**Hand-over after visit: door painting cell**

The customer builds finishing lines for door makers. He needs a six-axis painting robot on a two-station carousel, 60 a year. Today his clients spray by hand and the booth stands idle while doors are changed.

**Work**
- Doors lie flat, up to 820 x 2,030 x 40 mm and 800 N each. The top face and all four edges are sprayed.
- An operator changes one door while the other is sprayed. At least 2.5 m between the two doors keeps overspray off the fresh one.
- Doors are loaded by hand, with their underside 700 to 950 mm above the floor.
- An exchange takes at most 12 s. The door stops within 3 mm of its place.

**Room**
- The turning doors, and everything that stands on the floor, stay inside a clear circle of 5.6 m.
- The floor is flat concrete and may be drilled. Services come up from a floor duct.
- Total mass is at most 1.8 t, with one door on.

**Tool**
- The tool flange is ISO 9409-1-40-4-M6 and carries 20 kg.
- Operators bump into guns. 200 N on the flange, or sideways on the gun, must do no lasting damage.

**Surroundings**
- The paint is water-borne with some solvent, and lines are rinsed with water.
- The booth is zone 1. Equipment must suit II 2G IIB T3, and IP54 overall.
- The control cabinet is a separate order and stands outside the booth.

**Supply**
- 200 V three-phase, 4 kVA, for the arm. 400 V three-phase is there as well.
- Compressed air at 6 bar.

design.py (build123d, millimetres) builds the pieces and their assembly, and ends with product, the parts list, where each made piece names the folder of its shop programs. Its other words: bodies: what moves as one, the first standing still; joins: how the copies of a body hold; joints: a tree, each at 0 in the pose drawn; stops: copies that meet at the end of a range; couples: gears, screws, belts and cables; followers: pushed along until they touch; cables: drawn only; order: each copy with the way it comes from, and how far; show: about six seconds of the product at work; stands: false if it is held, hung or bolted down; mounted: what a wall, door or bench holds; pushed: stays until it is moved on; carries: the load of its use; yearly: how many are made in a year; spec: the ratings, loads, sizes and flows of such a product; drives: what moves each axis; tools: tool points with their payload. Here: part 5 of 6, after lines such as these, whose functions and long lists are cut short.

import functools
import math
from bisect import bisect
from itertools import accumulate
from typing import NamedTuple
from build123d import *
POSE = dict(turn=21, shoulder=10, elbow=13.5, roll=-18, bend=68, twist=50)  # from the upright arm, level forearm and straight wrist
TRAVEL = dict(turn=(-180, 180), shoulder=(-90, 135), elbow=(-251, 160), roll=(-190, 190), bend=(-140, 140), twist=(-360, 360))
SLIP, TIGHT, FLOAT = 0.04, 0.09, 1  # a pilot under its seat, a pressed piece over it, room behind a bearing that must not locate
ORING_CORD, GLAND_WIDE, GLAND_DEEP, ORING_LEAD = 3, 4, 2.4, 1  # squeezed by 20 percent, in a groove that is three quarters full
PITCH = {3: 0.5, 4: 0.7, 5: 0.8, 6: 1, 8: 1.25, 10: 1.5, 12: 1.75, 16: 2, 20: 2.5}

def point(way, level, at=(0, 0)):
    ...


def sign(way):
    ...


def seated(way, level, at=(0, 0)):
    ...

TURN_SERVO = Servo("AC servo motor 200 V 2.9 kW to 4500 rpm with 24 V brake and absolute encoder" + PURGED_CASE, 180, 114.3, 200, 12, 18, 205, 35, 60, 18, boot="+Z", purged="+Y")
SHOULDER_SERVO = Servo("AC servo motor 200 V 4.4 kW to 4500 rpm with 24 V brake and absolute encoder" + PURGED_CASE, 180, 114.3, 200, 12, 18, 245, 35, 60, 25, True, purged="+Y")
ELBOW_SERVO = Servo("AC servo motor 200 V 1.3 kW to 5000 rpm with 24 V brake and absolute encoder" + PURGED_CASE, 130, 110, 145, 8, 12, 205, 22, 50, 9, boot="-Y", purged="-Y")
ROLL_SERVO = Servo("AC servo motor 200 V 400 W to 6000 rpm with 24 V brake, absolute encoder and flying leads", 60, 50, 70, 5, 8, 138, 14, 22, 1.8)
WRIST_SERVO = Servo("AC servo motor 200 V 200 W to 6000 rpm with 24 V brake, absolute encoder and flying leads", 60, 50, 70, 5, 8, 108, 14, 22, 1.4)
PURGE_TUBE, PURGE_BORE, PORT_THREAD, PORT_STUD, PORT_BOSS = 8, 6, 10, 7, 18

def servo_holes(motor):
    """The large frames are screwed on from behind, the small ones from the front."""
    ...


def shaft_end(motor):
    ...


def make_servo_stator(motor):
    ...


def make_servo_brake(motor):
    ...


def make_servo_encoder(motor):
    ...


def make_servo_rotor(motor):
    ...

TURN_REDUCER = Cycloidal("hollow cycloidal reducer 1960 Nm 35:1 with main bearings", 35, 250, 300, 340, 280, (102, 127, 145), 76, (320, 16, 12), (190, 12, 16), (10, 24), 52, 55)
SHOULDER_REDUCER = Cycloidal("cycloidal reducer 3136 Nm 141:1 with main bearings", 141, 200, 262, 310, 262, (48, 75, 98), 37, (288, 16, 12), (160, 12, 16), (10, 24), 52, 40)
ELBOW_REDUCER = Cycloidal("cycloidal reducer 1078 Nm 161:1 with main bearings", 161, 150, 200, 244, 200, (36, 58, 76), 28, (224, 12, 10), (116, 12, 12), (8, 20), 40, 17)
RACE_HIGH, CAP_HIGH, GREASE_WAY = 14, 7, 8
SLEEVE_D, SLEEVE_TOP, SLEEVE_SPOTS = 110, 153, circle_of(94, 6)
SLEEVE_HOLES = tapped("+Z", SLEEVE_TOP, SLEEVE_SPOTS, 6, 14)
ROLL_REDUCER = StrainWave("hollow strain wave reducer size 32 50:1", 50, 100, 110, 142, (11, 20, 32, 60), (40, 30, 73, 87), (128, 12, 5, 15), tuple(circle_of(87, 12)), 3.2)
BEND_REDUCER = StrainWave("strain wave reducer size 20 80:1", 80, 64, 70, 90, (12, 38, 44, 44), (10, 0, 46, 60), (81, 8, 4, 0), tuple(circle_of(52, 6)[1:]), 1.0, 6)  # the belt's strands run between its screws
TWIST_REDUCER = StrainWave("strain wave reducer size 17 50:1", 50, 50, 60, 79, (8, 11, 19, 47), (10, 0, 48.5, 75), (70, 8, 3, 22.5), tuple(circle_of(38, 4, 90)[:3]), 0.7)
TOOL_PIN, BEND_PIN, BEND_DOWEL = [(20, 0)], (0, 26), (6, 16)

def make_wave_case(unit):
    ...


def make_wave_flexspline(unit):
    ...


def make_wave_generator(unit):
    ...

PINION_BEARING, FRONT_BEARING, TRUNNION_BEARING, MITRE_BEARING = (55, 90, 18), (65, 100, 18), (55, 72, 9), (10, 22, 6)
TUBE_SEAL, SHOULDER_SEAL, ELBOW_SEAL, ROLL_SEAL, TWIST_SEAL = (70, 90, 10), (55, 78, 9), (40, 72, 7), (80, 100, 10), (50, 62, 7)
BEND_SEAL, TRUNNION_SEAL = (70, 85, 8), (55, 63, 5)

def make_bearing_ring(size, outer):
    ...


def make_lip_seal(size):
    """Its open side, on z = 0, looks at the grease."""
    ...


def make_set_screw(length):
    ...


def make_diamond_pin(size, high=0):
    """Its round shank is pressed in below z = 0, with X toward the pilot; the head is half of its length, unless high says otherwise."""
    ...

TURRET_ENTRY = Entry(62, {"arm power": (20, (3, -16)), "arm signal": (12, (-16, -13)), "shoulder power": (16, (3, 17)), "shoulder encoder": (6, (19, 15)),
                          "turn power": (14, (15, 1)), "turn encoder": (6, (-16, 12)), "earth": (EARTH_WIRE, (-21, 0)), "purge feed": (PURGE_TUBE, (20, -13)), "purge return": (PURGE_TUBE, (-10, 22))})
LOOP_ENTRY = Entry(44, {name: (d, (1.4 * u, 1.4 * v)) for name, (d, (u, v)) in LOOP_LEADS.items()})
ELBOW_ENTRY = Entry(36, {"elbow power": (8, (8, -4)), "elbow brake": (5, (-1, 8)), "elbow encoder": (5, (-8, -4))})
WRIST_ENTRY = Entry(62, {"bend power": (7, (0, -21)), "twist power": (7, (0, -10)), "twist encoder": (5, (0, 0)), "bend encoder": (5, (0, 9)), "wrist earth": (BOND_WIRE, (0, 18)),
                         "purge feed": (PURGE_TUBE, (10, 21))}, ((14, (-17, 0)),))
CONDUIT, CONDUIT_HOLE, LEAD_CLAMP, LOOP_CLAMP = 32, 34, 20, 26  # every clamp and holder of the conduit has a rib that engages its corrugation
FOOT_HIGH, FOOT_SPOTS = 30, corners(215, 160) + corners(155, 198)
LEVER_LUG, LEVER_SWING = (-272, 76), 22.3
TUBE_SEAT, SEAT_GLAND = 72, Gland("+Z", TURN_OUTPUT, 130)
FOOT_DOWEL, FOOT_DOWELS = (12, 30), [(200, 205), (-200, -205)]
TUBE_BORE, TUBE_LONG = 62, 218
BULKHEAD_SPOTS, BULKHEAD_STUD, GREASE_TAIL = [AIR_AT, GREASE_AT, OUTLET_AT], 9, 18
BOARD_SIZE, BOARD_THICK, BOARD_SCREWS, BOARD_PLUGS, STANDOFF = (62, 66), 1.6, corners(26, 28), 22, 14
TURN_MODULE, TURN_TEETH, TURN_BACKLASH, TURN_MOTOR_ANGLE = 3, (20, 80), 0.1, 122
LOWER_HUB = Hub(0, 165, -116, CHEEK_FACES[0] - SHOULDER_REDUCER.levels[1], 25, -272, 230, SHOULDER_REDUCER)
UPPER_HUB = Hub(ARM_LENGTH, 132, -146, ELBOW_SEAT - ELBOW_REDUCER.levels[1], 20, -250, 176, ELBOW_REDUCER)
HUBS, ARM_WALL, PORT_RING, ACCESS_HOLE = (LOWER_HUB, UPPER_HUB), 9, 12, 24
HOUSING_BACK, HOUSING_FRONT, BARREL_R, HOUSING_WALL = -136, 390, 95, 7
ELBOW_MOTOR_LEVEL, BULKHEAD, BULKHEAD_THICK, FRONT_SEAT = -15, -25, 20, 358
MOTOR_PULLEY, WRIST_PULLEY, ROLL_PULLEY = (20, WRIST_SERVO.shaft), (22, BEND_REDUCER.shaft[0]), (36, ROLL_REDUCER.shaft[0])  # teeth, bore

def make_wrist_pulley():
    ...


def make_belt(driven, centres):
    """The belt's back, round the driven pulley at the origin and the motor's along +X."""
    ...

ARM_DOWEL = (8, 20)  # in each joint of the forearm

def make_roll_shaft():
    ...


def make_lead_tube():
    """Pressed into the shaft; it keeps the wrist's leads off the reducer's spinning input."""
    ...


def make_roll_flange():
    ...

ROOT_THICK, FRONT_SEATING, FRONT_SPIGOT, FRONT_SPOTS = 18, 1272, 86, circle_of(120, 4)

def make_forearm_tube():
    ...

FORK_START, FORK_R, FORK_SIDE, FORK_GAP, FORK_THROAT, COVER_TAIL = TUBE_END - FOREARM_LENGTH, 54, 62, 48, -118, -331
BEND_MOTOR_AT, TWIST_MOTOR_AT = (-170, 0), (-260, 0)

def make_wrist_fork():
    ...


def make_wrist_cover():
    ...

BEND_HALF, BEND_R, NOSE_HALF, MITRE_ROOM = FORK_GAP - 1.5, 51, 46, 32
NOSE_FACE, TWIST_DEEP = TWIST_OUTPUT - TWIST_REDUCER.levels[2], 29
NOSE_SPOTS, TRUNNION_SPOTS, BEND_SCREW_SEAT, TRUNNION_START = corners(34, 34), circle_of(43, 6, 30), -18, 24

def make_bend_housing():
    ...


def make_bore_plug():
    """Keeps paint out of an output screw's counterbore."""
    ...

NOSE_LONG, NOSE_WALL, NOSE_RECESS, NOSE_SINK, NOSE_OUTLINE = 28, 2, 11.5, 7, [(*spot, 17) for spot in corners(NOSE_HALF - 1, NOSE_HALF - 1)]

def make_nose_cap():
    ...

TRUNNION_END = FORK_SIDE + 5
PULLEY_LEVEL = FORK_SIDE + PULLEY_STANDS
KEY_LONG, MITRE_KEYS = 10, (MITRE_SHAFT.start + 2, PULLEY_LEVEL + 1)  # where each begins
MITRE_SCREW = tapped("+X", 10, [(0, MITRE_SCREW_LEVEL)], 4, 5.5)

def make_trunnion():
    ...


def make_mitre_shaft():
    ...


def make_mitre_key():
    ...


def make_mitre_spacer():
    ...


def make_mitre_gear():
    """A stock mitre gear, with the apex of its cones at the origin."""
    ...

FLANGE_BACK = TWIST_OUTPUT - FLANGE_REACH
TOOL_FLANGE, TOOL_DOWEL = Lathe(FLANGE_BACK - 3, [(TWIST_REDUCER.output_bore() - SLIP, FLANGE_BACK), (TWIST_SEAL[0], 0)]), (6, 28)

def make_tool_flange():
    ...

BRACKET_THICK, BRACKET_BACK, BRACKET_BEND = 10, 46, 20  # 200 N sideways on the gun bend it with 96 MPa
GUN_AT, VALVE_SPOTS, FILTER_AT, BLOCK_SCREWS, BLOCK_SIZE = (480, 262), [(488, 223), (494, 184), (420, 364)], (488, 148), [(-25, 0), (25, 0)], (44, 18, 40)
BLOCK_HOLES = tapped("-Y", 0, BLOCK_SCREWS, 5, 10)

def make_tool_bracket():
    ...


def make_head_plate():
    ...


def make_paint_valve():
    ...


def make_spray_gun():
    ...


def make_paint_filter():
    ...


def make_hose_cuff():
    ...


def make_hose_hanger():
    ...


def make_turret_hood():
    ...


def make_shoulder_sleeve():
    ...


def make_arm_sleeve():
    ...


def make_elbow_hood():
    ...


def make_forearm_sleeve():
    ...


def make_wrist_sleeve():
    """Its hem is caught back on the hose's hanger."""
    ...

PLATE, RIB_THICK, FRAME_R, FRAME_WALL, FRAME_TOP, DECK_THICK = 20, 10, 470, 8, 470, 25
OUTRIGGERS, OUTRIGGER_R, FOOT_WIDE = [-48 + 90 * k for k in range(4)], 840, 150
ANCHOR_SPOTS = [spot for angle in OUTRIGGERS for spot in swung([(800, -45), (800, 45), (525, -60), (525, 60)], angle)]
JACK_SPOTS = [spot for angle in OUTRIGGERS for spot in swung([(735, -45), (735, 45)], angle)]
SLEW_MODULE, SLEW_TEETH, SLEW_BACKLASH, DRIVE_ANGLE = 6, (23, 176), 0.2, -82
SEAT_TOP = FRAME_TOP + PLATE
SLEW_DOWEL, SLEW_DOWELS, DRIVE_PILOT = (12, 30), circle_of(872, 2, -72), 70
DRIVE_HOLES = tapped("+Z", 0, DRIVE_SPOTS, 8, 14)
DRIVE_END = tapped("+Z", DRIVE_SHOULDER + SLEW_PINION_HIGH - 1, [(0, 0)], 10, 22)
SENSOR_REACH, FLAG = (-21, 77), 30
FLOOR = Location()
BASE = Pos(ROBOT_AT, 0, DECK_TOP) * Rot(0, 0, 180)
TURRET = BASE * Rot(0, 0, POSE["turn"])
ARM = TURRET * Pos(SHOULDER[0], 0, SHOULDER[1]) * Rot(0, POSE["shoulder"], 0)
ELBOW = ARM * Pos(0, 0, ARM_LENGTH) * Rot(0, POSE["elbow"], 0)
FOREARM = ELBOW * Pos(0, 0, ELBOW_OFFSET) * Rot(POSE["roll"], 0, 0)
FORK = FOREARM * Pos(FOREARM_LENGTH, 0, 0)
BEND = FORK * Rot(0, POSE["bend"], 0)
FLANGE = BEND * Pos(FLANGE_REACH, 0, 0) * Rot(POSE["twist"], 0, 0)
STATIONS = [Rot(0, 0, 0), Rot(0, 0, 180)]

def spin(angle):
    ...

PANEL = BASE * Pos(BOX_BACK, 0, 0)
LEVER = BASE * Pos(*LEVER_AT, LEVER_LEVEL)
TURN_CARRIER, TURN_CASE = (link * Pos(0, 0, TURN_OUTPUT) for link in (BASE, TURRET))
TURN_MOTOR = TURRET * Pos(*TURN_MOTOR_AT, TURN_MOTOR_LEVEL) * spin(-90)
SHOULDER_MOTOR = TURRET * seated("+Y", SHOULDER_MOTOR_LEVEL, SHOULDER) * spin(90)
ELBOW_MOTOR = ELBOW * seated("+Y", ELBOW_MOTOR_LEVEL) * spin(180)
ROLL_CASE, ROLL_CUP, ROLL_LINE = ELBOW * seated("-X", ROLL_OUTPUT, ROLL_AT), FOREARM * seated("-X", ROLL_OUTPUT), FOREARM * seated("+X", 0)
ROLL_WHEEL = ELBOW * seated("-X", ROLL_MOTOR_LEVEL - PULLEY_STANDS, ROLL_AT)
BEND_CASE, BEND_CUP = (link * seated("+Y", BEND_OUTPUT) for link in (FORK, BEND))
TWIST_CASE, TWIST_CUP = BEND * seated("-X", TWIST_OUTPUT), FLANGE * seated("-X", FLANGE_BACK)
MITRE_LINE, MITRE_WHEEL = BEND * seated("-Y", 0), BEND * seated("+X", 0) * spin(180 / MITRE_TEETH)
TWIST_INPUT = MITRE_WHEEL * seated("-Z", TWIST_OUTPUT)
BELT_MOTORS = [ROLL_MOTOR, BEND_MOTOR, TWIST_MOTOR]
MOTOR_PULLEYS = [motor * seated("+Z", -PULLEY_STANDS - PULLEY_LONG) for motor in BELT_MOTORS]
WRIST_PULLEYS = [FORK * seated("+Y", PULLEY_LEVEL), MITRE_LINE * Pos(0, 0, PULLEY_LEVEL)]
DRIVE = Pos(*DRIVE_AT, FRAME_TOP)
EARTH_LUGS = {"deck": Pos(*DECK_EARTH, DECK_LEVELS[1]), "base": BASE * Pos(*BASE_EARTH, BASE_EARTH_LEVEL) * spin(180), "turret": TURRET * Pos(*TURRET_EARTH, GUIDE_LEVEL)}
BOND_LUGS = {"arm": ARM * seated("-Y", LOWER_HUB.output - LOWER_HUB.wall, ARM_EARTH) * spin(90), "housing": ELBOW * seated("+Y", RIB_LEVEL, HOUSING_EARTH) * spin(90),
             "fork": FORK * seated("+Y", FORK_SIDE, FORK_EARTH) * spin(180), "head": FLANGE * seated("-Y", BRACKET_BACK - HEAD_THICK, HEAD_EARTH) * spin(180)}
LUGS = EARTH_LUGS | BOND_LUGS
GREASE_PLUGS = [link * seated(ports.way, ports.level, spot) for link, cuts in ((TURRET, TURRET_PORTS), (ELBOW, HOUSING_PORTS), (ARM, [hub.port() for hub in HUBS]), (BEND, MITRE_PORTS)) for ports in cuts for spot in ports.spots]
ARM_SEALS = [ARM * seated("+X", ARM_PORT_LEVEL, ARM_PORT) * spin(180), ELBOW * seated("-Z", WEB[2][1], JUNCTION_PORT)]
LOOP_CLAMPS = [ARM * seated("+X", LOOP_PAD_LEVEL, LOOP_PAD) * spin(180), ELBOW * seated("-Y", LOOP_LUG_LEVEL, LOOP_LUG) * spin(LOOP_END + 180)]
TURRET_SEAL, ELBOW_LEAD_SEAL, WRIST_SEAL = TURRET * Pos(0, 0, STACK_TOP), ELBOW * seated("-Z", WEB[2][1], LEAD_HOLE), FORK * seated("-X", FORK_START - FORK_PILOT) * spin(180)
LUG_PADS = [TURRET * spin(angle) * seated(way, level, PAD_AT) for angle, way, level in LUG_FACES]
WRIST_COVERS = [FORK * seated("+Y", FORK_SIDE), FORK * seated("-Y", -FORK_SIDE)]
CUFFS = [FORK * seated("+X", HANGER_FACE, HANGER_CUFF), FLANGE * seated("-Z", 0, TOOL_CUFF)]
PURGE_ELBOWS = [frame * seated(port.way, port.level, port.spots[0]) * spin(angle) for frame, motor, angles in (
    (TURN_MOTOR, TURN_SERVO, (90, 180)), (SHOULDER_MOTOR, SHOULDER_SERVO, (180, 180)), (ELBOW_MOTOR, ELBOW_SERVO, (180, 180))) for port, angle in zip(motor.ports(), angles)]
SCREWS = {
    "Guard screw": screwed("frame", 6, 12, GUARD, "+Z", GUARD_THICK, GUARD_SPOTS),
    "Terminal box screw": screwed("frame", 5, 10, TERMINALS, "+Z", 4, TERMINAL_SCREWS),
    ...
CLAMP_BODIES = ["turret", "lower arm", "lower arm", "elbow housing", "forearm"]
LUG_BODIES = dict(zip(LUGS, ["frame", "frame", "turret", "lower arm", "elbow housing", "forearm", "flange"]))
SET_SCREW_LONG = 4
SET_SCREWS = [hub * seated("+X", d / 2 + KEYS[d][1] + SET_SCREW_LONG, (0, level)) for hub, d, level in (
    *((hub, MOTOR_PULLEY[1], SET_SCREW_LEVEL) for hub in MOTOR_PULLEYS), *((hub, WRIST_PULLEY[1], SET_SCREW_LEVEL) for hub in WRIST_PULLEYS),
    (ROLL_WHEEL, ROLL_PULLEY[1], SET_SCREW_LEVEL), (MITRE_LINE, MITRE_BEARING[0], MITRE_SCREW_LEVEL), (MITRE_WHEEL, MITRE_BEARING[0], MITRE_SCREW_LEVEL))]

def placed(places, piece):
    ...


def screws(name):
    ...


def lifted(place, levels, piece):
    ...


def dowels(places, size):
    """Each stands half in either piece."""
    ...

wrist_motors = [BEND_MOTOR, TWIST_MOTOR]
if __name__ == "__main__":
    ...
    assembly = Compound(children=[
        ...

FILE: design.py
        ROLL_CASE * make_wave_generator(ROLL_REDUCER),  # Roll wave generator
        ROLL_LINE * make_roll_shaft(),  # Roll shaft
        ROLL_LINE * make_lead_tube(),  # Lead tube
        ROLL_LINE * Pos(0, 0, FRONT_SEAT) * make_bearing_ring(FRONT_BEARING, False),  # Front bearing inner
        ROLL_LINE * Pos(0, 0, FRONT_SEAT) * make_bearing_ring(FRONT_BEARING, True),  # Front bearing outer
        ROLL_LINE * Pos(0, 0, HOUSING_FRONT - ROLL_SEAL[2] - 0.5) * make_lip_seal(ROLL_SEAL),  # Roll seal
        ROLL_LINE * make_roll_flange(),  # Roll flange
        FOREARM * make_forearm_tube(),  # Forearm tube
        FORK * make_wrist_fork(),  # Wrist fork
        *placed(WRIST_COVERS, make_wrist_cover()),  # Wrist cover
        *placed(wrist_motors, make_servo_stator(WRIST_SERVO)),  # Wrist motor stator
        *placed(wrist_motors, make_servo_brake(WRIST_SERVO)),  # Wrist motor brake
        *placed(wrist_motors, make_servo_encoder(WRIST_SERVO)),  # Wrist motor encoder
        *placed(wrist_motors, make_servo_rotor(WRIST_SERVO)),  # Wrist motor rotor
        *placed(WRIST_PULLEYS, make_wrist_pulley()),  # Wrist pulley
        FORK * seated("+Y", PULLEY_LEVEL) * spin(180) * make_belt(WRIST_PULLEY, -BEND_MOTOR_AT[0]),  # Bend belt
        FORK * seated("-Y", -PULLEY_LEVEL) * spin(180) * make_belt(WRIST_PULLEY, -TWIST_MOTOR_AT[0]),  # Twist belt
        BEND_CASE * make_wave_case(BEND_REDUCER),  # Bend reducer case
        BEND_CUP * make_wave_flexspline(BEND_REDUCER),  # Bend flexspline
        BEND_CASE * make_wave_generator(BEND_REDUCER),  # Bend wave generator
        BEND * make_bend_housing(),  # Bend housing
        *dowels([BEND_CUP * Pos(*BEND_PIN)], BEND_DOWEL),  # Bend dowel
        *placed([BEND * seated("-Y", -BEND_HALF, spot) for spot in BEND_REDUCER.output_spots], make_bore_plug()),  # Bore plug
        BEND * seated("+Y", BEND_HALF - BEND_SEAL[2]) * make_lip_seal(BEND_SEAL),  # Bend seal
        FORK * seated("+Y", TRUNNION_BEARING[2] + FLOAT - FORK_SIDE) * make_lip_seal(TRUNNION_SEAL),  # Trunnion seal
        MITRE_LINE * make_trunnion(),  # Trunnion
        MITRE_LINE * Pos(0, 0, FORK_SIDE - TRUNNION_BEARING[2]) * make_bearing_ring(TRUNNION_BEARING, False),  # Trunnion bearing inner
        MITRE_LINE * Pos(0, 0, FORK_SIDE - TRUNNION_BEARING[2]) * make_bearing_ring(TRUNNION_BEARING, True),  # Trunnion bearing outer
        MITRE_LINE * make_mitre_shaft(),  # Mitre shaft
        *lifted(MITRE_LINE, (TRUNNION_START, TRUNNION_END - MITRE_BEARING[2]), make_bearing_ring(MITRE_BEARING, False)),  # Mitre bearing inner
        *lifted(MITRE_LINE, (TRUNNION_START, TRUNNION_END - MITRE_BEARING[2]), make_bearing_ring(MITRE_BEARING, True)),  # Mitre bearing outer
        *placed([MITRE_LINE, MITRE_WHEEL], make_mitre_gear()),  # Mitre gear
        *lifted(MITRE_LINE, [start - MITRE_KEYS[0] for start in MITRE_KEYS], make_mitre_key()),  # Mitre key
        MITRE_WHEEL * make_mitre_spacer(),  # Mitre spacer
        TWIST_CASE * make_wave_case(TWIST_REDUCER),  # Twist reducer case
        TWIST_CUP * make_wave_flexspline(TWIST_REDUCER),  # Twist flexspline
        TWIST_INPUT * make_wave_generator(TWIST_REDUCER),  # Twist wave generator
        BEND * seated("+X", NOSE_FACE) * make_nose_cap(),  # Nose cap
        BEND * seated("+X", NOSE_FACE + NOSE_LONG - NOSE_WALL - TWIST_SEAL[2]) * make_lip_seal(TWIST_SEAL),  # Twist seal

        FLANGE * seated("+X", 0) * make_tool_flange(),  # Tool flange
        FLANGE * seated("-X", FLANGE_BACK, TOOL_PIN[0]) * make_diamond_pin(TOOL_DOWEL, 4),  # Tool pin
        FLANGE * make_tool_bracket(),  # Tool bracket
        FLANGE * make_head_plate(),  # Head plate
        FLANGE * Pos(GUN_AT[0], BRACKET_BACK, GUN_AT[1]) * make_spray_gun(),  # Spray gun
        *placed([FLANGE * Pos(x, BRACKET_BACK, z) for x, z in VALVE_SPOTS], make_paint_valve()),  # Paint valve
        FLANGE * Pos(FILTER_AT[0], BRACKET_BACK, FILTER_AT[1]) * make_paint_filter(),  # Paint filter
        FORK * make_hose_hanger(),  # Hose hanger
        *placed(CUFFS, make_hose_cuff()),  # Hose cuff
        TURRET * make_turret_hood(),  # Turret hood
        ARM * make_shoulder_sleeve(),  # Shoulder sleeve
        ARM * make_arm_sleeve(),  # Arm sleeve
        ELBOW * make_elbow_hood(),  # Elbow hood
        FOREARM * make_forearm_sleeve(),  # Forearm sleeve
        FOREARM * make_wrist_sleeve(),  # Wrist sleeve
        *placed(SET_SCREWS, make_set_screw(SET_SCREW_LONG)),  # Set screw
        *screws("Guard screw"),  # Guard screw
        *screws("Terminal box screw"),  # Terminal box screw
        *screws("Deck holder screw"),  # Deck holder screw
        *screws("Monitor screw"),  # Monitor screw
        *screws("Hanger holder screw"),  # Hanger holder screw
        *screws("Riser clamp screw"),  # Riser clamp screw
        *screws("Trough screw"),  # Trough screw
        *screws("Loop clamp screw"),  # Loop clamp screw
        *screws("Earth screw"),  # Earth screw
        *screws("Gearmotor screw"),  # Gearmotor screw
        *screws("Pinion cap screw"),  # Pinion cap screw
        *screws("Inner ring screw"),  # Inner ring screw
        *screws("Outer ring screw"),  # Outer ring screw
        *screws("Loading carrier screw"),  # Loading carrier screw
        *screws("Spraying carrier screw"),  # Spraying carrier screw
        *screws("Foot screw"),  # Foot screw
        *screws("Lever screw"),  # Lever screw
        *screws("Connector plate screw"),  # Connector plate screw
        *screws("Plug screw"),  # Plug screw
        *screws("Board screw"),  # Board screw
        *screws("Turn output screw"),  # Turn output screw
        *screws("Turn case screw"),  # Turn case screw
        *screws("Turn wheel screw"),  # Turn wheel screw
        *screws("Turn pinion screw"),  # Turn pinion screw
        *screws("Turn motor screw"),  # Turn motor screw
        *screws("Lug pad screw"),  # Lug pad screw
        *screws("Guide screw"),  # Guide screw
        *screws("Harness clamp screw"),  # Harness clamp screw
        *screws("Shoulder case screw"),  # Shoulder case screw
        *screws("Shoulder gear screw"),  # Shoulder gear screw
        *screws("Shoulder motor screw"),  # Shoulder motor screw
        *screws("Shoulder output screw"),  # Shoulder output screw
        *screws("Shoulder cover screw"),  # Shoulder cover screw
        *screws("Elbow output screw"),  # Elbow output screw
        *screws("Elbow cover screw"),  # Elbow cover screw
        *screws("Elbow case screw"),  # Elbow case screw
        *screws("Elbow gear screw"),  # Elbow gear screw
        *screws("Elbow motor screw"),  # Elbow motor screw
        *screws("Lead clamp screw"),  # Lead clamp screw
        *screws("Junction cover screw"),  # Junction cover screw
        *screws("Rear cover screw"),  # Rear cover screw
        *screws("Roll case screw"),  # Roll case screw
        *screws("Roll output screw"),  # Roll output screw
        *screws("Roll motor screw"),  # Roll motor screw
        *screws("Roll plate screw"),  # Roll plate screw
        *screws("Roll flange screw"),  # Roll flange screw
        *screws("Root screw"),  # Root screw
        *screws("Fork screw"),  # Fork screw
        *screws("Bend motor screw"),  # Bend motor screw
        *screws("Bend plate screw"),  # Bend plate screw
        *screws("Twist motor screw"),  # Twist motor screw
        *screws("Twist plate screw"),  # Twist plate screw
        *screws("Bend case screw"),  # Bend case screw
        *screws("Bend output screw"),  # Bend output screw
        *screws("Trunnion screw"),  # Trunnion screw
        *screws("Twist case screw"),  # Twist case screw
        *screws("Nose cap screw"),  # Nose cap screw
        *screws("Tool flange screw"),  # Tool flange screw
        *screws("Left cover screw"),  # Left cover screw
        *screws("Right cover screw"),  # Right cover screw
        *screws("Hanger screw"),  # Hanger screw
        *screws("Hanger cuff screw"),  # Hanger cuff screw
        *screws("Tool screw"),  # Tool screw
        *screws("Tool cuff screw"),  # Tool cuff screw
        *screws("Head screw"),  # Head screw
        *screws("Valve screw"),  # Valve screw
        *screws("Guide clamp screw"),  # Guide clamp screw
        *screws("Clamp screw"),  # Clamp screw
    ])


# ================================================================ The product
def each(name, count):
    return [f"{name}-{k + 1}" for k in range(count)]


def one(*names):
    return [f"{name}-1" for name in names]


def set_of(*names):
    return [copy for name in names for copy in each(name, len(SCREWS[name].places))]


def xyz(frame, spot=(0, 0, 0)):
    return [round(v, 4) for v in (frame * Pos(*spot)).position]


def heading(way):
    return point(way, sign(way)) if isinstance(way, str) else Vector(*way).normalized()


def along(frame, way):
    return [round(v, 8) for v in (frame * Pos(heading(way))).position - frame.position]


def threads(*cuts):
    return [{"male": False, "d": cut.d, "pitch": cut.fine or PITCH[cut.d], "from": list(point(cut.way, cut.level, spot)), "to": list(point(cut.way, cut.level - sign(cut.way) * cut.depth, spot))}
            for cut in cuts if cut.kind == "tap" for spot in cut.spots]


def stud(d, start, end, fine=0):
    return [{"male": True, "d": d, "pitch": fine or PITCH[d], "from": [0, 0, start], "to": [0, 0, end]}]


BLUE, BLACK, YELLOW, GREY = "#2c62b5 paint", "#17181a paint", "#c9a41c paint", "#cfcac0 paint"
S235, ALU, SHEET_ALU, CAST_ALU = "mild steel S235", "aluminium 6061-T6", "aluminium 5052-H32", "aluminium A356"
MADE = {
    (S235, BLACK): ["Floor plate", "Frame drum", "Deck", "Deck rib", "Outrigger", "Bearing seat", "Box bracket", "Pinion guard", "Harness guide", "Harness stack", "Hose hanger"],
    (S235, YELLOW): ["Ring plate", "Hub ring", "Ring skirt", "Ring rib", "Ring end plate", "Station flag"],
    (S235, GREY): ["Carrier flange", "Carrier arm", "Carrier gusset", "Carrier beam", "Door post", "Door bar"],
    (S235, BLUE): ["Shoulder cover", "Elbow cover", "Core plug", "Trough side", "Trough floor", "Trough roof"],
    (S235, "#6e3028 paint"): ["Connector plate"],
    (S235, "zinc steel"): ["Stop lever", "Pinion cap", "Cable tube"],
    ("cast iron", BLUE): ["Base"],
    ("ductile iron", BLUE): ["Turret", "Lower arm"],
    (CAST_ALU, BLUE): ["Elbow housing", "Forearm tube", "Wrist fork"],
    (CAST_ALU, BLACK): ["Wrist cover"],
    (ALU, BLUE): ["Bend housing", "Nose cap"],
    (ALU, "aluminium"): ["Motor pulley", "Wrist pulley", "Roll pulley", "Lead tube"],
    (SHEET_ALU, BLUE): ["Rear cover", "Junction cover"],
    (SHEET_ALU, "aluminium"): ["Motor plate", "Tool bracket", "Head plate"],
    ("alloy steel 42CrMo4", "steel"): ["Turn pinion", "Turn wheel", "Mitre spacer"],
    ("alloy steel 42CrMo4", "blackened steel"): ["Slew pinion", "Roll shaft", "Trunnion", "Mitre shaft", "Tool flange", "Lever bush"],
    ("steel C45", BLUE): ["Roll flange"],
    (S235, "blackened steel"): ["Lug pad"],
    ("FR4", "green plastic"): ["Backup board"],
}
pieces = {name: {"folder": name.lower().replace(" ", "_"), "material": material, "finish": finish} for (material, finish), names in MADE.items() for name in names}


def buy(name, sold_as, grams, finish="steel", material="steel", **more):
    pieces[name] = {"bought": sold_as, "grams": round(grams, 1), "finish": finish, "material": material, **more}


for axis, motor in (("Turn", TURN_SERVO), ("Shoulder", SHOULDER_SERVO), ("Elbow", ELBOW_SERVO), ("Roll", ROLL_SERVO), ("Wrist", WRIST_SERVO)):
    buy(f"{axis} motor stator", motor.name, 560 * motor.kg, BLACK, threads=threads(servo_holes(motor), *motor.ports()[:1]))
    buy(f"{axis} motor rotor", motor.name, 240 * motor.kg, threads=threads(shaft_end(motor)) * (motor.square > 60))
    buy(f"{axis} motor brake", motor.name, 170 * motor.kg, BLACK)
    buy(f"{axis} motor encoder", motor.name, 30 * motor.kg, BLACK, threads=threads(*motor.ports()[1:]))
for axis, unit in (("Turn", TURN_REDUCER), ("Shoulder", SHOULDER_REDUCER), ("Elbow", ELBOW_REDUCER)):
    buy(f"{axis} reducer case", unit.name, 390 * unit.kg, BLUE)
    buy(f"{axis} reducer carrier", unit.name, 430 * unit.kg, threads=threads(unit.output_holes()))
    buy(f"{axis} main bearing", unit.name, 30 * unit.kg)
    buy(f"{axis} cycloid disc", unit.name, 50 * unit.kg)
    buy("Turn reducer input" if unit is TURN_REDUCER else f"{axis} input gear", unit.name, 20 * unit.kg, threads=threads(SLEEVE_HOLES) * (unit is TURN_REDUCER))
    buy(f"{axis} O ring", f"O-ring {unit.pilot - 5} x {ORING_CORD} NBR", 6, "black rubber", "rubber NBR")
for axis, unit in (("Shoulder", SHOULDER_REDUCER), ("Elbow", ELBOW_REDUCER)):
    buy(f"{axis} sealing cap", f"sealing end cap {unit.bore} x {CAP_HIGH} NBR", 8, "black rubber", "rubber NBR")
buy("Base O ring", f"O-ring {SEAT_GLAND.d - ORING_CORD} x {ORING_CORD} NBR", 3, "black rubber", "rubber NBR")
buy("Port O ring", f"O-ring {PORT_RING} x {ORING_CORD} NBR", 0.4, "black rubber", "rubber NBR")
for axis, unit in (("Roll", ROLL_REDUCER), ("Bend", BEND_REDUCER), ("Twist", TWIST_REDUCER)):
    buy(f"{axis} reducer case", unit.name, (460 if unit is ROLL_REDUCER else 500) * unit.kg)
    buy(f"{axis} flexspline", unit.name, 320 * unit.kg, threads=threads(unit.output_holes()))
    buy(f"{axis} wave generator", unit.name, 180 * unit.kg)
buy("Roll output bearing", ROLL_REDUCER.name, 40 * ROLL_REDUCER.kg)
for name, sold_as, grams in (("Pinion", "6011", 390), ("Front", "6013", 440), ("Trunnion", "6811", 83), ("Mitre", "6900", 10)):
    buy(f"{name} bearing inner", f"sealed ball bearing {sold_as}", 0.3 * grams)
    buy(f"{name} bearing outer", f"sealed ball bearing {sold_as}", 0.7 * grams)
for name, size in (("Tube", TUBE_SEAL), ("Shoulder", SHOULDER_SEAL), ("Elbow", ELBOW_SEAL), ("Roll", ROLL_SEAL), ("Bend", BEND_SEAL), ("Twist", TWIST_SEAL)):
    buy(f"{name} seal", "radial shaft lip seal {} x {} x {} NBR".format(*size), size[1] / 2, "black rubber", "rubber NBR")
buy("Trunnion seal", "thin-section radial shaft lip seal {} x {} x {} NBR".format(*TRUNNION_SEAL), 7, "black rubber", "rubber NBR")
for name, length in (("Roll", 410), ("Bend", 445), ("Twist", 625)):
    buy(f"{name} belt", f"toothed belt HTD {length}-5M-9", length / 25, "black rubber", "rubber CR")
GEARMOTOR = "flameproof geared motor 400 V 0.75 kW for inverter duty with 50:1 worm gear, 24 V brake, intrinsically safe 1024-line encoder and thermal protector, Ex db h ia IIB T4"
SLEWING = "four-point slewing bearing 830 x 1068 with 176 teeth of module 6 and two dowel holes"
buy("Gearmotor", GEARMOTOR, 26000, "#b9bcbe paint", "aluminium", threads=threads(DRIVE_HOLES))
buy("Gearmotor shaft", GEARMOTOR, 2500, threads=threads(DRIVE_END))
buy("Slewing inner ring", SLEWING, 62000)
buy("Slewing gear ring", SLEWING, 64000)
buy("Station sensor", "inductive proximity sensor M12 x 1, NAMUR 8.2 V, Ex ia, 4 mm range, with its locknut", 50, threads=stud(12, 0, SENSOR_REACH[0], 1))
buy("Anchor", "floor anchor M16 with nut and washer", 110, "zinc steel")
buy("Jack screw", "hexagon head screw M16 x 40 ISO 4017", 95, "zinc steel", threads=stud(16, 40, 0))
buy("Door", "door leaf 820 x 2030 x 40", 26000, "white paint", "MDF", prop=True)
buy("Power plug", "keyed modular plug and socket with grip frame, size 24B, 400 V, 20 contacts of 40 A and 17 of 10 A, in a pressure-tight hood with a locked lever", 750, "#9a9c9e paint", "aluminium")
buy("Signal plug", "keyed rectangular plug and socket with grip frame, size 16B, 72 contacts, in a pressure-tight hood with a locked lever", 450, "#9a9c9e paint", "aluminium")
buy("Terminal box", "terminal box 200 x 150 x 80, IP66, Ex eb ia, with its terminals, a partition between power and signals, and twelve cable glands", 1900, "#9a9c9e paint", "aluminium")
buy("Earth brush", "earthing brush, sprung carbon in a brass holder M12 x 1, with its locknut", 45, "brass", "brass", threads=stud(12, 0, -PLATE, 1))
buy("Rating plate", "self-adhesive rating plate 76 x 92, marked II 2G Ex db eb h ia pxb IIB T3 Gb", 19, "#6e3028 paint", "aluminium")
buy("Battery holder", "sealed panel battery holder with a current-limited 3.6 V lithium backup pack, Ex ia", 90, "black plastic", "ABS")
buy("Air inlet", f"bulkhead air fitting M8 for {PURGE_TUBE} mm tube", 30, "brass", "brass", threads=stud(8, 0, -BULKHEAD_STUD))
buy("Earth lug", "crimped ring lug M6 for 10 mm2", 5, "copper", "copper")
buy("Bond lug", "crimped ring lug M6 for 4 mm2", 3, "copper", "copper")
buy("Air outlet", f"bulkhead banjo fitting M8 for {PURGE_TUBE} mm tube", 55, BLACK, "aluminium", threads=stud(8, 0, -BULKHEAD_STUD))
buy("Purge elbow", f"swivelling push-in elbow fitting M{PORT_THREAD} x 1 for {PURGE_TUBE} mm tube", 18, "black plastic", "brass", threads=stud(PORT_THREAD, 0, -PORT_STUD, 1))
buy("Purge monitor", "purge outlet monitor with a pressure switch at 2 mbar, a flow switch at 25 l/min and a spark barrier, Ex ia", 650, BLACK, "aluminium")
pieces["Bulkhead nut"] = {"bought": "ISO4035 M8"}
pieces["Standoff"] = {"bought": f"STANDOFF M3x{STANDOFF}"}
buy("Lead plug", "keyed and latched in-line plug and socket, 6 contacts, 250 V 13 A, on a fixing peg", 9, "black plastic", "PA6")
buy("Cable clamp", f"conduit clamp {CONDUIT} mm with a gripping rib", 45, "zinc steel")
buy("Conduit holder", f"flanged fitting for corrugated conduit {CONDUIT} mm, with a locking claw", 40, "black plastic", "PA6")
buy("Lead clamp", f"rubber-lined cable clamp {LEAD_CLAMP} mm", 20, "zinc steel")
buy("Trough spacer", "spacer bush 12 x 6.4 x 15", 9.5, "zinc steel")
buy("Loop clamp", f"rubber-lined cable clamp {LOOP_CLAMP} mm", 30, "zinc steel")
buy("Wrist plug", "keyed and latched in-line plug and socket, 25 contacts with a leading earth, 250 V 13 A, and an air coupling, on two fixing pegs", 40, "black plastic", "PA6")
for name in ("Shoulder lead tie", "Elbow lead tie"):
    buy(name, "cable tie 100 x 5", 0.5, "white plastic", "PA6")
buy("Harness clamp", "cable clamp with a slit insert for 20, 12, 8 and 8 mm", 45, "black plastic", "PP")
buy("Grommet", "split cable seal for sheet, 50 mm, for cables of 20 and 12 and two tubes of 8", 25, "black rubber", "rubber NBR")
for name, entry in (("Turret", TURRET_ENTRY), ("Arm", LOOP_ENTRY), ("Elbow", ELBOW_ENTRY), ("Wrist", WRIST_ENTRY)):
    buy(f"{name} cable seal", f"split cable seal {entry.d} mm, IP66, for {len(entry.leads)} cables and tubes", entry.d / 2, "black rubber", "rubber NBR")
buy("Riser clamp", f"split flanged cable clamp {TUBE_BORE} mm for {len(TURRET_ENTRY.leads)} cables and tubes", 70, "black plastic", "PA6")
buy("Access cap", f"snap-in blanking plug {ACCESS_HOLE} mm", 3, "black rubber", "rubber NBR")
buy("Bore plug", "push-in plug for the counterbore of an M6 cap screw", 0.5, "black plastic", "PP")
buy("Grease elbow", "elbow fitting M10 x 1 for 6 mm grease tube", 30, "zinc steel", threads=stud(10, 0, -8, 1))
buy("Grease inlet", "bulkhead grease nipple M8 for 6 mm tube, with its cap", 30, "zinc steel", threads=stud(8, 0, -BULKHEAD_STUD))
buy("Grease plug", "taper plug M10 x 1 DIN 909", 7, "zinc steel", threads=stud(10, 0, -8, 1))
buy("Mitre key", "parallel key 3 x 3 x 10 DIN 6885", 0.7)
buy("Mitre gear", "hardened mitre gear module 1.25, 20 teeth, with keyway", 28, threads=threads(MITRE_SCREW))
buy("Spray gun", "automatic spray gun, Ex h", 650, "#2a2b2d paint", "stainless steel 316", threads=threads(BLOCK_HOLES))
buy("Paint valve", "air-piloted paint valve", 380, BLACK, "aluminium", threads=threads(BLOCK_HOLES))
buy("Paint filter", "in-line paint filter", 200, "stainless steel", "stainless steel 316", threads=threads(BLOCK_HOLES))
buy("Hose cuff", "flanged conduit cuff 70 mm", 70, "black plastic", "PA6")
SLEEVES = {"Turret hood": "Turret", "Shoulder sleeve": "Lower arm", "Arm sleeve": "Lower arm", "Elbow hood": "Elbow housing", "Forearm sleeve": "Forearm tube", "Wrist sleeve": "Forearm tube"}  # and what each grips
for name in SLEEVES:
    buy(name, f"antistatic low-lint polyester robot cover, {name.lower()} with an elastic cuff", 130, "white fabric", "fabric")
for name, size in (("Foot dowel", FOOT_DOWEL), ("Slew dowel", SLEW_DOWEL), ("Bend dowel", BEND_DOWEL)):
    pieces[name] = {"bought": "ISO2338 {}x{}".format(*size)}
for name, size, grams in (("Reducer dowel", TURN_REDUCER.dowel, 12), ("Arm dowel", ARM_DOWEL, 6.5), ("Tool pin", TOOL_DOWEL, 6)):
    buy(name, "diamond locating pin {} x {}, hardened and ground, shank m6".format(*size), grams)
pieces["Set screw"] = {"bought": f"ISO4026 M4x{SET_SCREW_LONG}"}
pieces.update({name: {"bought": f"ISO4762 M{size}x{length}"} for name, (_, size, length, _) in SCREWS.items()})


def servo(axis, k=1):
    """A motor's fixed parts."""
    return [f"{axis} motor {part}-{k}" for part in ("stator", "brake", "encoder")]


def case_of(axis):
    return one(f"{axis} reducer case", f"{axis} O ring") + each(f"{axis} main bearing", 2)


def carrier_of(axis):
    return one(f"{axis} reducer carrier") + each(f"{axis} cycloid disc", 2)


bodies = {
    "frame": [],
    "carousel": one("Slewing gear ring", "Ring plate", "Hub ring", "Door") + each("Ring rib", 4) + each("Carrier gusset", 4) + each("Door post", 12) + each("Door bar", 6)
    + [copy for name in ("Ring skirt", "Ring end plate", "Station flag", "Carrier flange", "Carrier arm", "Carrier beam") for copy in each(name, 2)],
    "carousel pinion": one("Gearmotor shaft", "Slew pinion", "Pinion cap"),
    "stop lever": one("Stop lever"),
    "turret": one("Turret", "Turret hood", "Tube seal", "Pinion bearing outer", "Harness guide", "Harness stack", "Turret cable seal", "Harness clamp", "Cable clamp", "Shoulder seal") + each("Shoulder lead tie", 2) + each("Lug pad", 2) + each("Grease plug", 5)
    + each("Purge elbow", 4) + case_of("Turn") + case_of("Shoulder") + servo("Turn") + servo("Shoulder"),
    "turn wheel": one("Turn reducer input", "Turn wheel"),
    "turn rotor": one("Turn motor rotor", "Turn pinion", "Pinion bearing inner"),
    "shoulder rotor": one("Shoulder motor rotor", "Shoulder input gear"),
    "lower arm": one("Lower arm", "Shoulder sleeve", "Arm sleeve", "Shoulder cover", "Elbow cover", "Grommet", "Arm cable seal", "Shoulder sealing cap", "Elbow sealing cap", "Arm dowel")
    + one("Trough side", "Trough floor", "Trough roof", "Loop clamp", "Loop clamp screw") + each("Trough spacer", 5)
    + ["Reducer dowel-2", "Grease plug-8", "Grease plug-9"] + each("Access cap", 2) + each("Port O ring", 2) + each("Core plug", 2) + carrier_of("Shoulder") + carrier_of("Elbow"),
    "elbow housing": one("Elbow housing", "Elbow hood", "Rear cover", "Junction cover", "Elbow seal", "Motor plate", "Roll belt", "Roll reducer case", "Roll output bearing", "Front bearing outer", "Roll seal", "Elbow cable seal", "Lead clamp", "Wrist plug")
    + ["Arm cable seal-2", "Loop clamp-2", "Loop clamp screw-2", "Grease plug-6", "Grease plug-7"] + each("Elbow lead tie", 2) + each("Lead plug", 2) + each("Purge elbow", 6)[4:] + case_of("Elbow") + servo("Elbow") + servo("Roll"),
    "elbow rotor": one("Elbow motor rotor", "Elbow input gear"),
    "roll rotor": one("Roll motor rotor", "Motor pulley", "Set screw"),
    "roll input": one("Roll wave generator", "Roll pulley") + ["Set screw-6"],
    "forearm": one("Forearm tube", "Forearm sleeve", "Wrist sleeve", "Roll flexspline", "Roll shaft", "Lead tube", "Front bearing inner", "Roll flange", "Wrist fork", "Wrist cable seal", "Bend belt", "Twist belt",
                   "Bend reducer case", "Trunnion bearing outer", "Trunnion seal", "Hose hanger", "Hose cuff") + ["Conduit holder-2", "Motor plate-2", "Motor plate-3"] + each("Wrist cover", 2) + servo("Wrist") + servo("Wrist", 2)
    + each("Arm dowel", 4)[1:] + each("Lead plug", 6)[2:],
    "bend rotor": ["Wrist motor rotor-1", "Motor pulley-2", "Set screw-2"],
    "bend input": ["Bend wave generator-1", "Wrist pulley-1", "Set screw-4"],
    "bend housing": one("Bend housing", "Bend flexspline", "Trunnion", "Trunnion bearing inner", "Twist reducer case", "Nose cap", "Twist seal", "Bend seal", "Bend dowel") + each("Mitre bearing outer", 2)
    + each("Bore plug", 5) + ["Grease plug-10", "Grease plug-11"],
    "twist rotor": ["Wrist motor rotor-2", "Motor pulley-3", "Set screw-3"],
    "mitre shaft": ["Mitre shaft-1", "Mitre gear-1", "Wrist pulley-2", "Set screw-5", "Set screw-7"] + each("Mitre bearing inner", 2) + each("Mitre key", 2),
    "twist input": ["Twist wave generator-1", "Mitre gear-2", "Mitre spacer-1", "Set screw-8"],
    "flange": one("Tool flange", "Twist flexspline", "Tool pin", "Tool bracket", "Head plate", "Spray gun", "Paint filter") + each("Paint valve", 3) + ["Hose cuff-2"],
}
for name, group in SCREWS.items():
    if group.body:
        bodies[group.body] += set_of(name)
for k, body in enumerate(CLAMP_BODIES[1:], 1):
    bodies[body] += [f"Cable clamp-{k + 1}", f"Clamp screw-{k}"]
LUG_COPIES = dict(zip(LUGS, zip(each("Earth lug", len(EARTH_LUGS)) + each("Bond lug", len(BOND_LUGS)), set_of("Earth screw"))))
for name, body in LUG_BODIES.items():
    bodies[body] += LUG_COPIES[name] * (body != "frame")


def hinge(name, on, moves, frame, way="+Z", spot=(0, 0, 0), **more):
    if name in TRAVEL:
        more["range"] = [end - POSE[name] for end in TRAVEL[name]]
    return {"name": name, "type": "hinge", "on": on, "moves": moves, "at": xyz(frame, spot), "axis": along(frame, way), **more}


def idler(name, on, frame):
    return hinge(name, on, name, frame)


# The ranges are the arm's own, and harness and conduit have the length for them. For the hose, the ring and the carriers, and to keep the conduit off the cover, the cell's controller
# holds the shoulder to -50..80, the elbow to -50..70, the bend to -10..125 and the twist to -60..110 degrees.
RAISED = {"elbow": -20}  # the gun lifts clear of the door first
joints = [
    hinge("carousel", "frame", "carousel", FLOOR, spot=(0, 0, SEAT_TOP + 30), range=[0, 180], after=RAISED),
    hinge("turn", "frame", "turret", TURN_CASE),
    hinge("shoulder", "turret", "lower arm", ARM, "+Y", (0, LOWER_HUB.rim, 0)),
    hinge("elbow", "lower arm", "elbow housing", ELBOW, "+Y", (0, UPPER_HUB.rim, 0)),
    hinge("roll", "elbow housing", "forearm", FOREARM, "+X", (FRONT_SEAT, 0, 0)),
    hinge("bend", "forearm", "bend housing", BEND, "+Y"),
    hinge("twist", "bend housing", "flange", FLANGE, "+X", (FLANGE_BACK, 0, 0), after=RAISED),
    hinge("stop lever", "frame", "stop lever", LEVER, range=[-LEVER_SWING, LEVER_SWING]),
    idler("carousel pinion", "frame", DRIVE), idler("turn wheel", "turret", TURN_CASE * Pos(0, 0, SLEEVE_TOP - 18)), idler("turn rotor", "turret", TURN_MOTOR),
    idler("shoulder rotor", "turret", SHOULDER_MOTOR), idler("elbow rotor", "elbow housing", ELBOW_MOTOR),
    idler("roll input", "elbow housing", ROLL_WHEEL), idler("roll rotor", "elbow housing", MOTOR_PULLEYS[0]),
    idler("bend input", "forearm", WRIST_PULLEYS[0]), idler("bend rotor", "forearm", MOTOR_PULLEYS[1]),
    idler("twist input", "bend housing", MITRE_WHEEL * Pos(0, 0, 50)), idler("mitre shaft", "bend housing", MITRE_LINE * Pos(0, 0, 45)), idler("twist rotor", "forearm", MOTOR_PULLEYS[2]),
]


def geared(follows, drive, ratio, first, second, **more):
    return {"follows": follows, "drive": drive, "ratio": ratio, "between": one(first, second), **more}


couples = [
    geared("carousel pinion", "carousel", -SLEW_TEETH[1] / SLEW_TEETH[0], "Slew pinion", "Slewing gear ring"),
    geared("turn wheel", "turn", -TURN_REDUCER.ratio, "Turn reducer input", "Turn reducer carrier", unit=True),
    geared("turn rotor", "turn wheel", -TURN_TEETH[1] / TURN_TEETH[0], "Turn pinion", "Turn wheel"),
    geared("shoulder rotor", "shoulder", SHOULDER_REDUCER.ratio, "Shoulder input gear", "Shoulder reducer carrier", unit=True),
    geared("elbow rotor", "elbow", -ELBOW_REDUCER.ratio, "Elbow input gear", "Elbow reducer carrier", unit=True),
    geared("roll input", "roll", ROLL_REDUCER.ratio, "Roll wave generator", "Roll flexspline", unit=True),
    {"follows": "roll rotor", "drive": "roll input", "between": ["Motor pulley-1", "Roll pulley-1"], "belt": "Roll belt-1"},
    geared("bend input", "bend", -BEND_REDUCER.ratio, "Bend wave generator", "Bend flexspline", unit=True),
    {"follows": "bend rotor", "drive": "bend input", "between": ["Motor pulley-2", "Wrist pulley-1"], "belt": "Bend belt-1"},
    geared("twist input", "twist", -TWIST_REDUCER.ratio, "Twist wave generator", "Twist flexspline", unit=True),
    {"follows": "mitre shaft", "drive": "twist input", "ratio": -1, "between": ["Mitre gear-1", "Mitre gear-2"]},
    {"follows": "twist rotor", "drive": "mitre shaft", "between": ["Motor pulley-3", "Wrist pulley-2"], "belt": "Twist belt-1"},
]


def drive(joint, axis, rated, peak, speed, k=1, **more):
    return {"joint": joint, "by": [f"{axis} motor stator-{k}", f"{axis} motor rotor-{k}"], "rated": rated, "peak": peak, "speed": speed, "brake": True, **more}


# Each rating is the lesser of the reducer's and of the motor's (18.6, 28.4, 8.3, 1.27 and 0.64 N m) through the gearing at 75 to 80 percent.
# At top speed the motors run at 4200, 4180, 4780, 6000, 5870 and 5500 rpm.
# The 20 kg payload is all that the flange carries, within 39.2 N m about axes 4 and 5 and 19.6 about axis 6; the spray tool weighs 4.8 kg and asks 23 and 10 N m.
drives = [
    {"joint": "carousel", "by": one("Gearmotor", "Gearmotor shaft"), "rated": 1100, "peak": 2200, "speed": 22, "brake": True},
    drive("turn", "Turn", 1950, 4900, 180), drive("shoulder", "Shoulder", 3100, 7800, 178), drive("elbow", "Elbow", 1070, 2690, 178),
    drive("roll", "Roll", 80, 240, 400), drive("bend", "Wrist", 44, 96, 400), drive("twist", "Wrist", 21, 44, 600, 2, **{"with": "bend"}),
]


def joined(kind, first, *others):
    return [[first, other, kind] for other in others]

# All welds are MAG fillets.
# Covers, motor flanges, the forearm's joints, the connector plate with its fittings, and the base's foot are bedded air-tight in a silicone-free liquid gasket, which is not drawn
joins = [
    *joined("weld", "Floor plate-1", "Frame drum-1", *each("Deck rib", 2), *each("Outrigger", 4)),
    *joined("weld", "Frame drum-1", "Deck-1", "Bearing seat-1", "Box bracket-1", *each("Deck rib", 2), *each("Outrigger", 4)),
    *joined("weld", "Deck-1", *each("Deck rib", 2)), *joined("weld", *one("Trough side", "Trough floor", "Trough roof")),
    *joined("weld", "Ring plate-1", "Hub ring-1", *each("Ring skirt", 2), *each("Ring rib", 4), *each("Ring end plate", 2), *each("Station flag", 2)),
    *[join for k in (1, 2) for join in (
        *joined("weld", f"Ring end plate-{k}", f"Ring rib-{2 * k - 1}", f"Ring rib-{2 * k}"),
        *joined("weld", f"Carrier arm-{k}", f"Carrier flange-{k}", f"Carrier beam-{k}", f"Carrier gusset-{2 * k - 1}", f"Carrier gusset-{2 * k}"),
        *joined("weld", f"Carrier flange-{k}", f"Carrier gusset-{2 * k - 1}", f"Carrier gusset-{2 * k}"),
        *joined("weld", f"Carrier beam-{k}", *each("Door post", 6 * k)[-6:]),
        *([f"Door post-{6 * k - 5 + n}", f"Door bar-{3 * k - 2 + n}", "weld"] for n in range(3)))],
    *joined("rests", "Door-1", *each("Door bar", 6)[3:]), *([*one(name, link), "clamp"] for name, link in SLEEVES.items()),
    *joined("press", "Cable tube-1", "Base-1"), *joined("press", "Deck-1", *each("Foot dowel", 2)), *joined("press", "Bearing seat-1", *each("Slew dowel", 2)), *joined("press", "Connector plate-1", *each("Standoff", 4)),
    *joined("press", "Base-1", "Reducer dowel-1"), *joined("glue", "Base-1", "Rating plate-1"), *joined("press", "Shoulder cover-1", "Grommet-1", "Access cap-1"), *joined("press", "Elbow cover-1", "Access cap-2"),
    *joined("press", "Roll flange-1", "Arm dowel-3"), *joined("press", "Forearm tube-1", "Arm dowel-4"),
    *joined("press", "Turret-1", *one("Tube seal", "Shoulder seal", "Pinion bearing outer", "Harness stack")), *joined("press", "Harness stack-1", "Turret cable seal-1"), *joined("press", "Turn pinion-1", "Pinion bearing inner-1"),
    *joined("press", "Lower arm-1", *each("Core plug", 2), "Arm cable seal-1", "Reducer dowel-2", "Arm dowel-1"),
    *joined("press", "Elbow housing-1", *one("Elbow seal", "Roll seal", "Front bearing outer", "Elbow cable seal", "Wrist plug"), "Arm cable seal-2", *each("Lead plug", 2)),
    *([*one(f"{axis} reducer carrier", f"{axis} sealing cap"), "press"] for axis in ("Shoulder", "Elbow")),
    *joined("press", "Roll shaft-1", *one("Front bearing inner", "Lead tube"), "Arm dowel-2"),
    *joined("press", "Wrist fork-1", *one("Trunnion bearing outer", "Trunnion seal", "Wrist cable seal"), *each("Lead plug", 6)[2:]),
    *joined("press", "Bend housing-1", *one("Bend seal", "Bend dowel"), *each("Bore plug", 5)),
    *joined("press", "Trunnion-1", "Trunnion bearing inner-1", *each("Mitre bearing outer", 2)),
    *joined("press", "Mitre shaft-1", *each("Mitre bearing inner", 2)), *joined("press", "Nose cap-1", "Twist seal-1"), *joined("press", "Tool flange-1", "Tool pin-1"),
]


# ---------------------------------------------------------------- Order of assembly
def put(copies, frame=FLOOR, way="+Z", travel=60):
    copies = [copies] if isinstance(copies, str) else copies
    return {"put": [copy if copy[0] == "@" or copy[-1].isdigit() else f"{copy}-1" for copy in copies], "from": along(frame, way), "travel": travel}


def fasten(name, first=0, last=None):
    group = SCREWS[name]
    return put(set_of(name)[first:last], group.places[first], "+Z", group.length + 12)


def sideways(name, k, frame, shift, further):
    """A screw that is brought in from the side, over its hole."""
    group = SCREWS[name]
    out, over = Vector(along(group.places[k], "+Z")), Vector(xyz(frame, shift)) - frame.position
    return {"put": [f"{name}-{k + 1}"], "path": [list(move) for move in (out * (group.length + 2), over, out * further) if move.length]}


def set_screw(k):
    return put(f"Set screw-{k}", SET_SCREWS[k - 1], "+Z", 14)


def earthed(name):
    return [put(copy, LUGS[name], "+Z", 25) for copy in LUG_COPIES[name]]


def stretched(copy):
    return {"put": [copy], "in_place": "wound"}


def aside(name, steps, frame, way, travel):
    """Builds a group on the bench, then brings it in."""
    return [{"group": name, "steps": steps}, put("@" + name, frame, way, travel)]


def motor_unit(axis, k=1):
    return put(servo(axis, k) + [f"{axis} motor rotor-{k}"])


def reducer_unit(axis):
    return [copy for copy in case_of(axis) + carrier_of(axis) if "O ring" not in copy]


def wave_unit(axis):
    return one(f"{axis} reducer case", f"{axis} flexspline", f"{axis} wave generator")


def bearing(name, k=1):
    return [f"{name} bearing inner-{k}", f"{name} bearing outer-{k}"]


def capped_reducer(axis, link):
    return [*aside(f"{axis} reducer", [put(reducer_unit(axis)), put(f"{axis} sealing cap", link, "-Y", 15), stretched(f"{axis} O ring-1")], link, "-Y", 40), fasten(f"{axis} case screw")]


def grease_plugs(*numbers):
    return [put(f"Grease plug-{k}", GREASE_PLUGS[k - 1], "+Z", 15) for k in numbers]


def purge_elbows(*numbers):
    return [put(f"Purge elbow-{k}", PURGE_ELBOWS[k - 1], "+Z", 15) for k in numbers]


def geared_motor(axis, frame, *elbows):
    return [put(f"{axis} seal", frame), *aside(f"{axis} motor", [motor_unit(axis), *purge_elbows(*elbows), put(f"{axis} input gear", frame, "-Z"), fasten(f"{axis} gear screw")], frame, "+Z", 150), fasten(f"{axis} motor screw")]


def belt_motor(axis, k, name, copy=1):
    frame = BELT_MOTORS[k - 1]
    steps = [motor_unit(name, copy), put(f"Motor plate-{k}", frame, "-Z", 30), fasten(f"{axis} motor screw"), put(f"Motor pulley-{k}", frame, "-Z", 20), set_screw(k)]
    return [*aside(f"{axis} motor", steps, frame, "-Z", 220), fasten(f"{axis} plate screw"), stretched(f"{axis} belt-1")]


def carrier(k):
    station = STATIONS[k - 1]
    steps = [put(f"Carrier arm-{k}"), put(f"Carrier flange-{k}", station, "-X"), put(each("Carrier gusset", 2 * k)[-2:]), put(f"Carrier beam-{k}", station, "+X"),
             put(each("Door post", 6 * k)[-6:]), put(each("Door bar", 3 * k)[-3:])]
    return [*aside(f"carrier {k}", steps, station, "+X", 60), fasten(("Loading", "Spraying")[k - 1] + " carrier screw")]


# The harness is laid in as the links go on; its seals are split, and are closed round it.
order = [
    put("Floor plate"), *aside("drum", [put("Deck"), put(each("Deck rib", 2), way="-Z"), put("Frame drum", travel=320)], FLOOR, "+Z", 60),
    *[put(f"Outrigger-{k}", spin(angle), "+X", 400) for k, angle in enumerate(OUTRIGGERS, 1)], put("Box bracket", way="+X"), put("Bearing seat"),
    put(each("Jack screw", len(JACK_SPOTS)), travel=30), put(each("Anchor", len(ANCHOR_SPOTS)), travel=30),
    put(each("Foot dowel", 2), travel=20), put(each("Slew dowel", 2), travel=20), put("Earth brush", way="-Z", travel=40),
    put(["Slewing inner ring", "Slewing gear ring"]), fasten("Inner ring screw"),
    put(["Gearmotor", "Gearmotor shaft"], way="-Z", travel=110), fasten("Gearmotor screw"), put("Slew pinion"), put("Pinion cap"), fasten("Pinion cap screw"),  # the mesh lies open, and is gauged all round
    put("Pinion guard", travel=90), fasten("Guard screw"), put(each("Station sensor", 2), travel=30),
    *aside("ring", [put("Ring plate"), put("Hub ring", way="-Z"), put(each("Ring skirt", 2), way="-Z"), put(each("Station flag", 2), way="-Z"), put(each("Ring rib", 4)),
                    put("Ring end plate-1", way="+X"), put("Ring end plate-2", way="-X")], FLOOR, "+Z", 140),
    *[put(copy, way="-Z", travel=280) for copy in set_of("Outer ring screw")], *carrier(1), *carrier(2),
    {"group": "base", "steps": [
        put("Base"), put("Cable tube", way="-Z", travel=320), put("Grease elbow", way="-Z", travel=20), put("Rating plate", BASE, "-Y", 10), put("Base O ring", travel=220), put("Reducer dowel", travel=220), put("Stop lever"), put("Lever bush"), fasten("Lever screw"),
        *aside("panel", [put("Connector plate"), put(each("Standoff", 4), PANEL, "-X", 20), put(["Air inlet", "Grease inlet", "Air outlet"], PANEL, "-X", 30), put(each("Bulkhead nut", 3), PANEL, "+X", 20),
                         put("Backup board", PANEL, "+X", 20), fasten("Board screw"), put(["Power plug", "Signal plug", "Battery holder"], PANEL, "-X", 70), fasten("Plug screw")], PANEL, "-X", 80),
        fasten("Connector plate screw"),
        *aside("turret", [put("Turret"), put("Harness stack", way="-Z", travel=430), put("Tube seal", way="-Z", travel=90),
                          *aside("turn reducer", [put(reducer_unit("Turn") + ["Turn reducer input"]), stretched("Turn O ring-1"), put("Turn wheel"), fasten("Turn wheel screw")], FLOOR, "-Z", 90),
                          fasten("Turn case screw")], FLOOR, "+Z", 220),
        fasten("Turn output screw"), put("Riser clamp", way="-Z", travel=30), fasten("Riser clamp screw"), put("Turret cable seal", travel=20)]},
    {"put": ["@base"], "path": [[0, 0, 60], [30, 0, 0], [0, 0, 400]]}, *[sideways("Foot screw", k, BASE, (0, math.copysign(25, y), 0), 500) for k, (_, y) in enumerate(FOOT_SPOTS)],
    put("Conduit holder-1", travel=20), fasten("Deck holder screw"), put("Purge monitor", travel=20), fasten("Monitor screw"),
    put("Terminal box", way="+X", travel=20), fasten("Terminal box screw"), *earthed("deck"), *earthed("base"), *earthed("turret"),
    *aside("turn motor", [motor_unit("Turn"), *purge_elbows(1, 2), *aside("turn pinion", [put("Turn pinion"), put(bearing("Pinion"))], FLOOR, "-Z", 60), fasten("Turn pinion screw")], FLOOR, "+Z", 220), fasten("Turn motor screw"),
    *[step for k, pad in enumerate(LUG_PADS) for step in (put(f"Lug pad-{k + 1}", pad, "+Z", 15), fasten("Lug pad screw", 2 * k, 2 * k + 2))],
    put("Harness guide"), fasten("Guide screw"), put("Harness clamp"), fasten("Harness clamp screw"), *grease_plugs(1, 2, 3, 4, 5),
    *capped_reducer("Shoulder", TURRET), *geared_motor("Shoulder", SHOULDER_MOTOR, 3, 4),
    *aside("lower arm", [put("Lower arm"), put(each("Core plug", 2), ARM, "+Y", 30), put(["Reducer dowel-2", "Arm dowel-1"], ARM, "+Y", 20), put(each("Port O ring", 2), ARM, "+Y", 30), *grease_plugs(8, 9)], TURRET, "-Y", 80),
    fasten("Shoulder output screw"), *earthed("arm"), put("Shoulder cover", ARM, "-Y"), fasten("Shoulder cover screw"), put(["Grommet", "Access cap-1"], ARM, "-Y", 20),
    *aside("elbow", [
        put("Elbow housing"), *grease_plugs(6, 7), *capped_reducer("Elbow", ELBOW), *geared_motor("Elbow", ELBOW_MOTOR, 5, 6),
        *aside("roll shaft", [put(wave_unit("Roll") + ["Roll output bearing"]), *aside("lead tube", [put("Roll shaft"), put("Lead tube", ELBOW, "-X", 20), put("Arm dowel-2", ELBOW, "+X", 20)], ELBOW, "+X", 110),
                              fasten("Roll output screw"), put("Roll pulley", ELBOW, "-X", 30), set_screw(6)], ELBOW, "-X", 580),
        fasten("Roll case screw"), put(bearing("Front"), ELBOW, "+X", 80), put("Roll seal", ELBOW, "+X"),
        *aside("roll flange", [put("Roll flange"), put("Arm dowel-3", ELBOW, "+X", 20)], ELBOW, "+X", 60), fasten("Roll flange screw"),
        *belt_motor("Roll", 1, "Roll")], ARM, "+Y", 60),
    fasten("Elbow output screw"), put("Elbow cover", ARM, "-Y"), fasten("Elbow cover screw"), put("Access cap-2", ARM, "-Y", 20), put(each("Trough spacer", 5), ARM, "-Y", 20),
    *aside("trough", [put("Trough side"), put(["Trough floor", "Trough roof"], ARM, "+Y", 20)], ARM, "-Y", 130), fasten("Trough screw"),
    *[step for k, (port, clamp) in enumerate(zip(ARM_SEALS, LOOP_CLAMPS), 1) for step in (put(f"Arm cable seal-{k}", port, "+Z", 20), put(f"Loop clamp-{k}", clamp, "+Z", 15), fasten("Loop clamp screw", k - 1, k))],
    put("Elbow cable seal", ELBOW_LEAD_SEAL, "+Z", 20), put(each("Lead plug", 2), ELBOW, "+Y", 70), *earthed("housing"), put("Junction cover", ELBOW, "+Y", 20), fasten("Junction cover screw"),
    put("Wrist plug", ELBOW, "-X", 40), put("Lead clamp", ELBOW, "-X", 40), fasten("Lead clamp screw"), put("Rear cover", ELBOW, "-X"), fasten("Rear cover screw"),
    *aside("forearm tube", [put("Forearm tube"), put("Arm dowel-4", FOREARM, "+X", 20)], FOREARM, "+X", 60), fasten("Root screw"),
    *aside("wrist", [
        put("Wrist fork"), *aside("bend housing", [put("Bend housing"), put(["Bend dowel", "Bend seal"], BEND, "+Y", 35), *grease_plugs(10, 11)], FORK, "+X", 130),
        put(wave_unit("Bend"), FORK, "+Y"), fasten("Bend case screw"), fasten("Bend output screw"), put(each("Bore plug", 5), FORK, "-Y", 25), put("Trunnion seal", FORK, "-Y", 20),
        *aside("trunnion", [put("Trunnion"), put(bearing("Trunnion"), MITRE_LINE, "-Z", 45), put(bearing("Mitre"), MITRE_LINE, "-Z", 15), put(bearing("Mitre", 2), MITRE_LINE, "+Z", 15), put("Mitre shaft", MITRE_LINE, "+Z", 70),
                            put(each("Mitre key", 2), MITRE_LINE, "+X", 10), put("Mitre gear", MITRE_LINE, "-Z", 25), set_screw(7)], MITRE_LINE, "+Z", 70), fasten("Trunnion screw"),
        *aside("twist reducer", [put(wave_unit("Twist")), put("Mitre spacer", BEND, "-X", 30), put("Mitre gear-2", BEND, "-X", 25), set_screw(8)], BEND, "+X", 80), fasten("Twist case screw"),
        *aside("nose", [put("Nose cap"), put("Twist seal", BEND, "-X", 30)], BEND, "+X", 30), fasten("Nose cap screw"), put("Tool flange", BEND, "+X", 20), fasten("Tool flange screw"), put("Tool pin", BEND, "+X", 30),
        put("Wrist pulley-1", FORK, "+Y", 20), set_screw(4), put("Wrist pulley-2", FORK, "-Y", 20), set_screw(5), *belt_motor("Bend", 2, "Wrist"), *belt_motor("Twist", 3, "Wrist", 2),
        put("Wrist cover-2", FORK, "-Y", 40), fasten("Right cover screw"), put("Wrist cable seal", FORK, "-X", 20)], FORK, "+X", 40),
    *[sideways("Fork screw", k, FOREARM, (0, *spot), 0) for k, spot in enumerate(FRONT_SPOTS)],
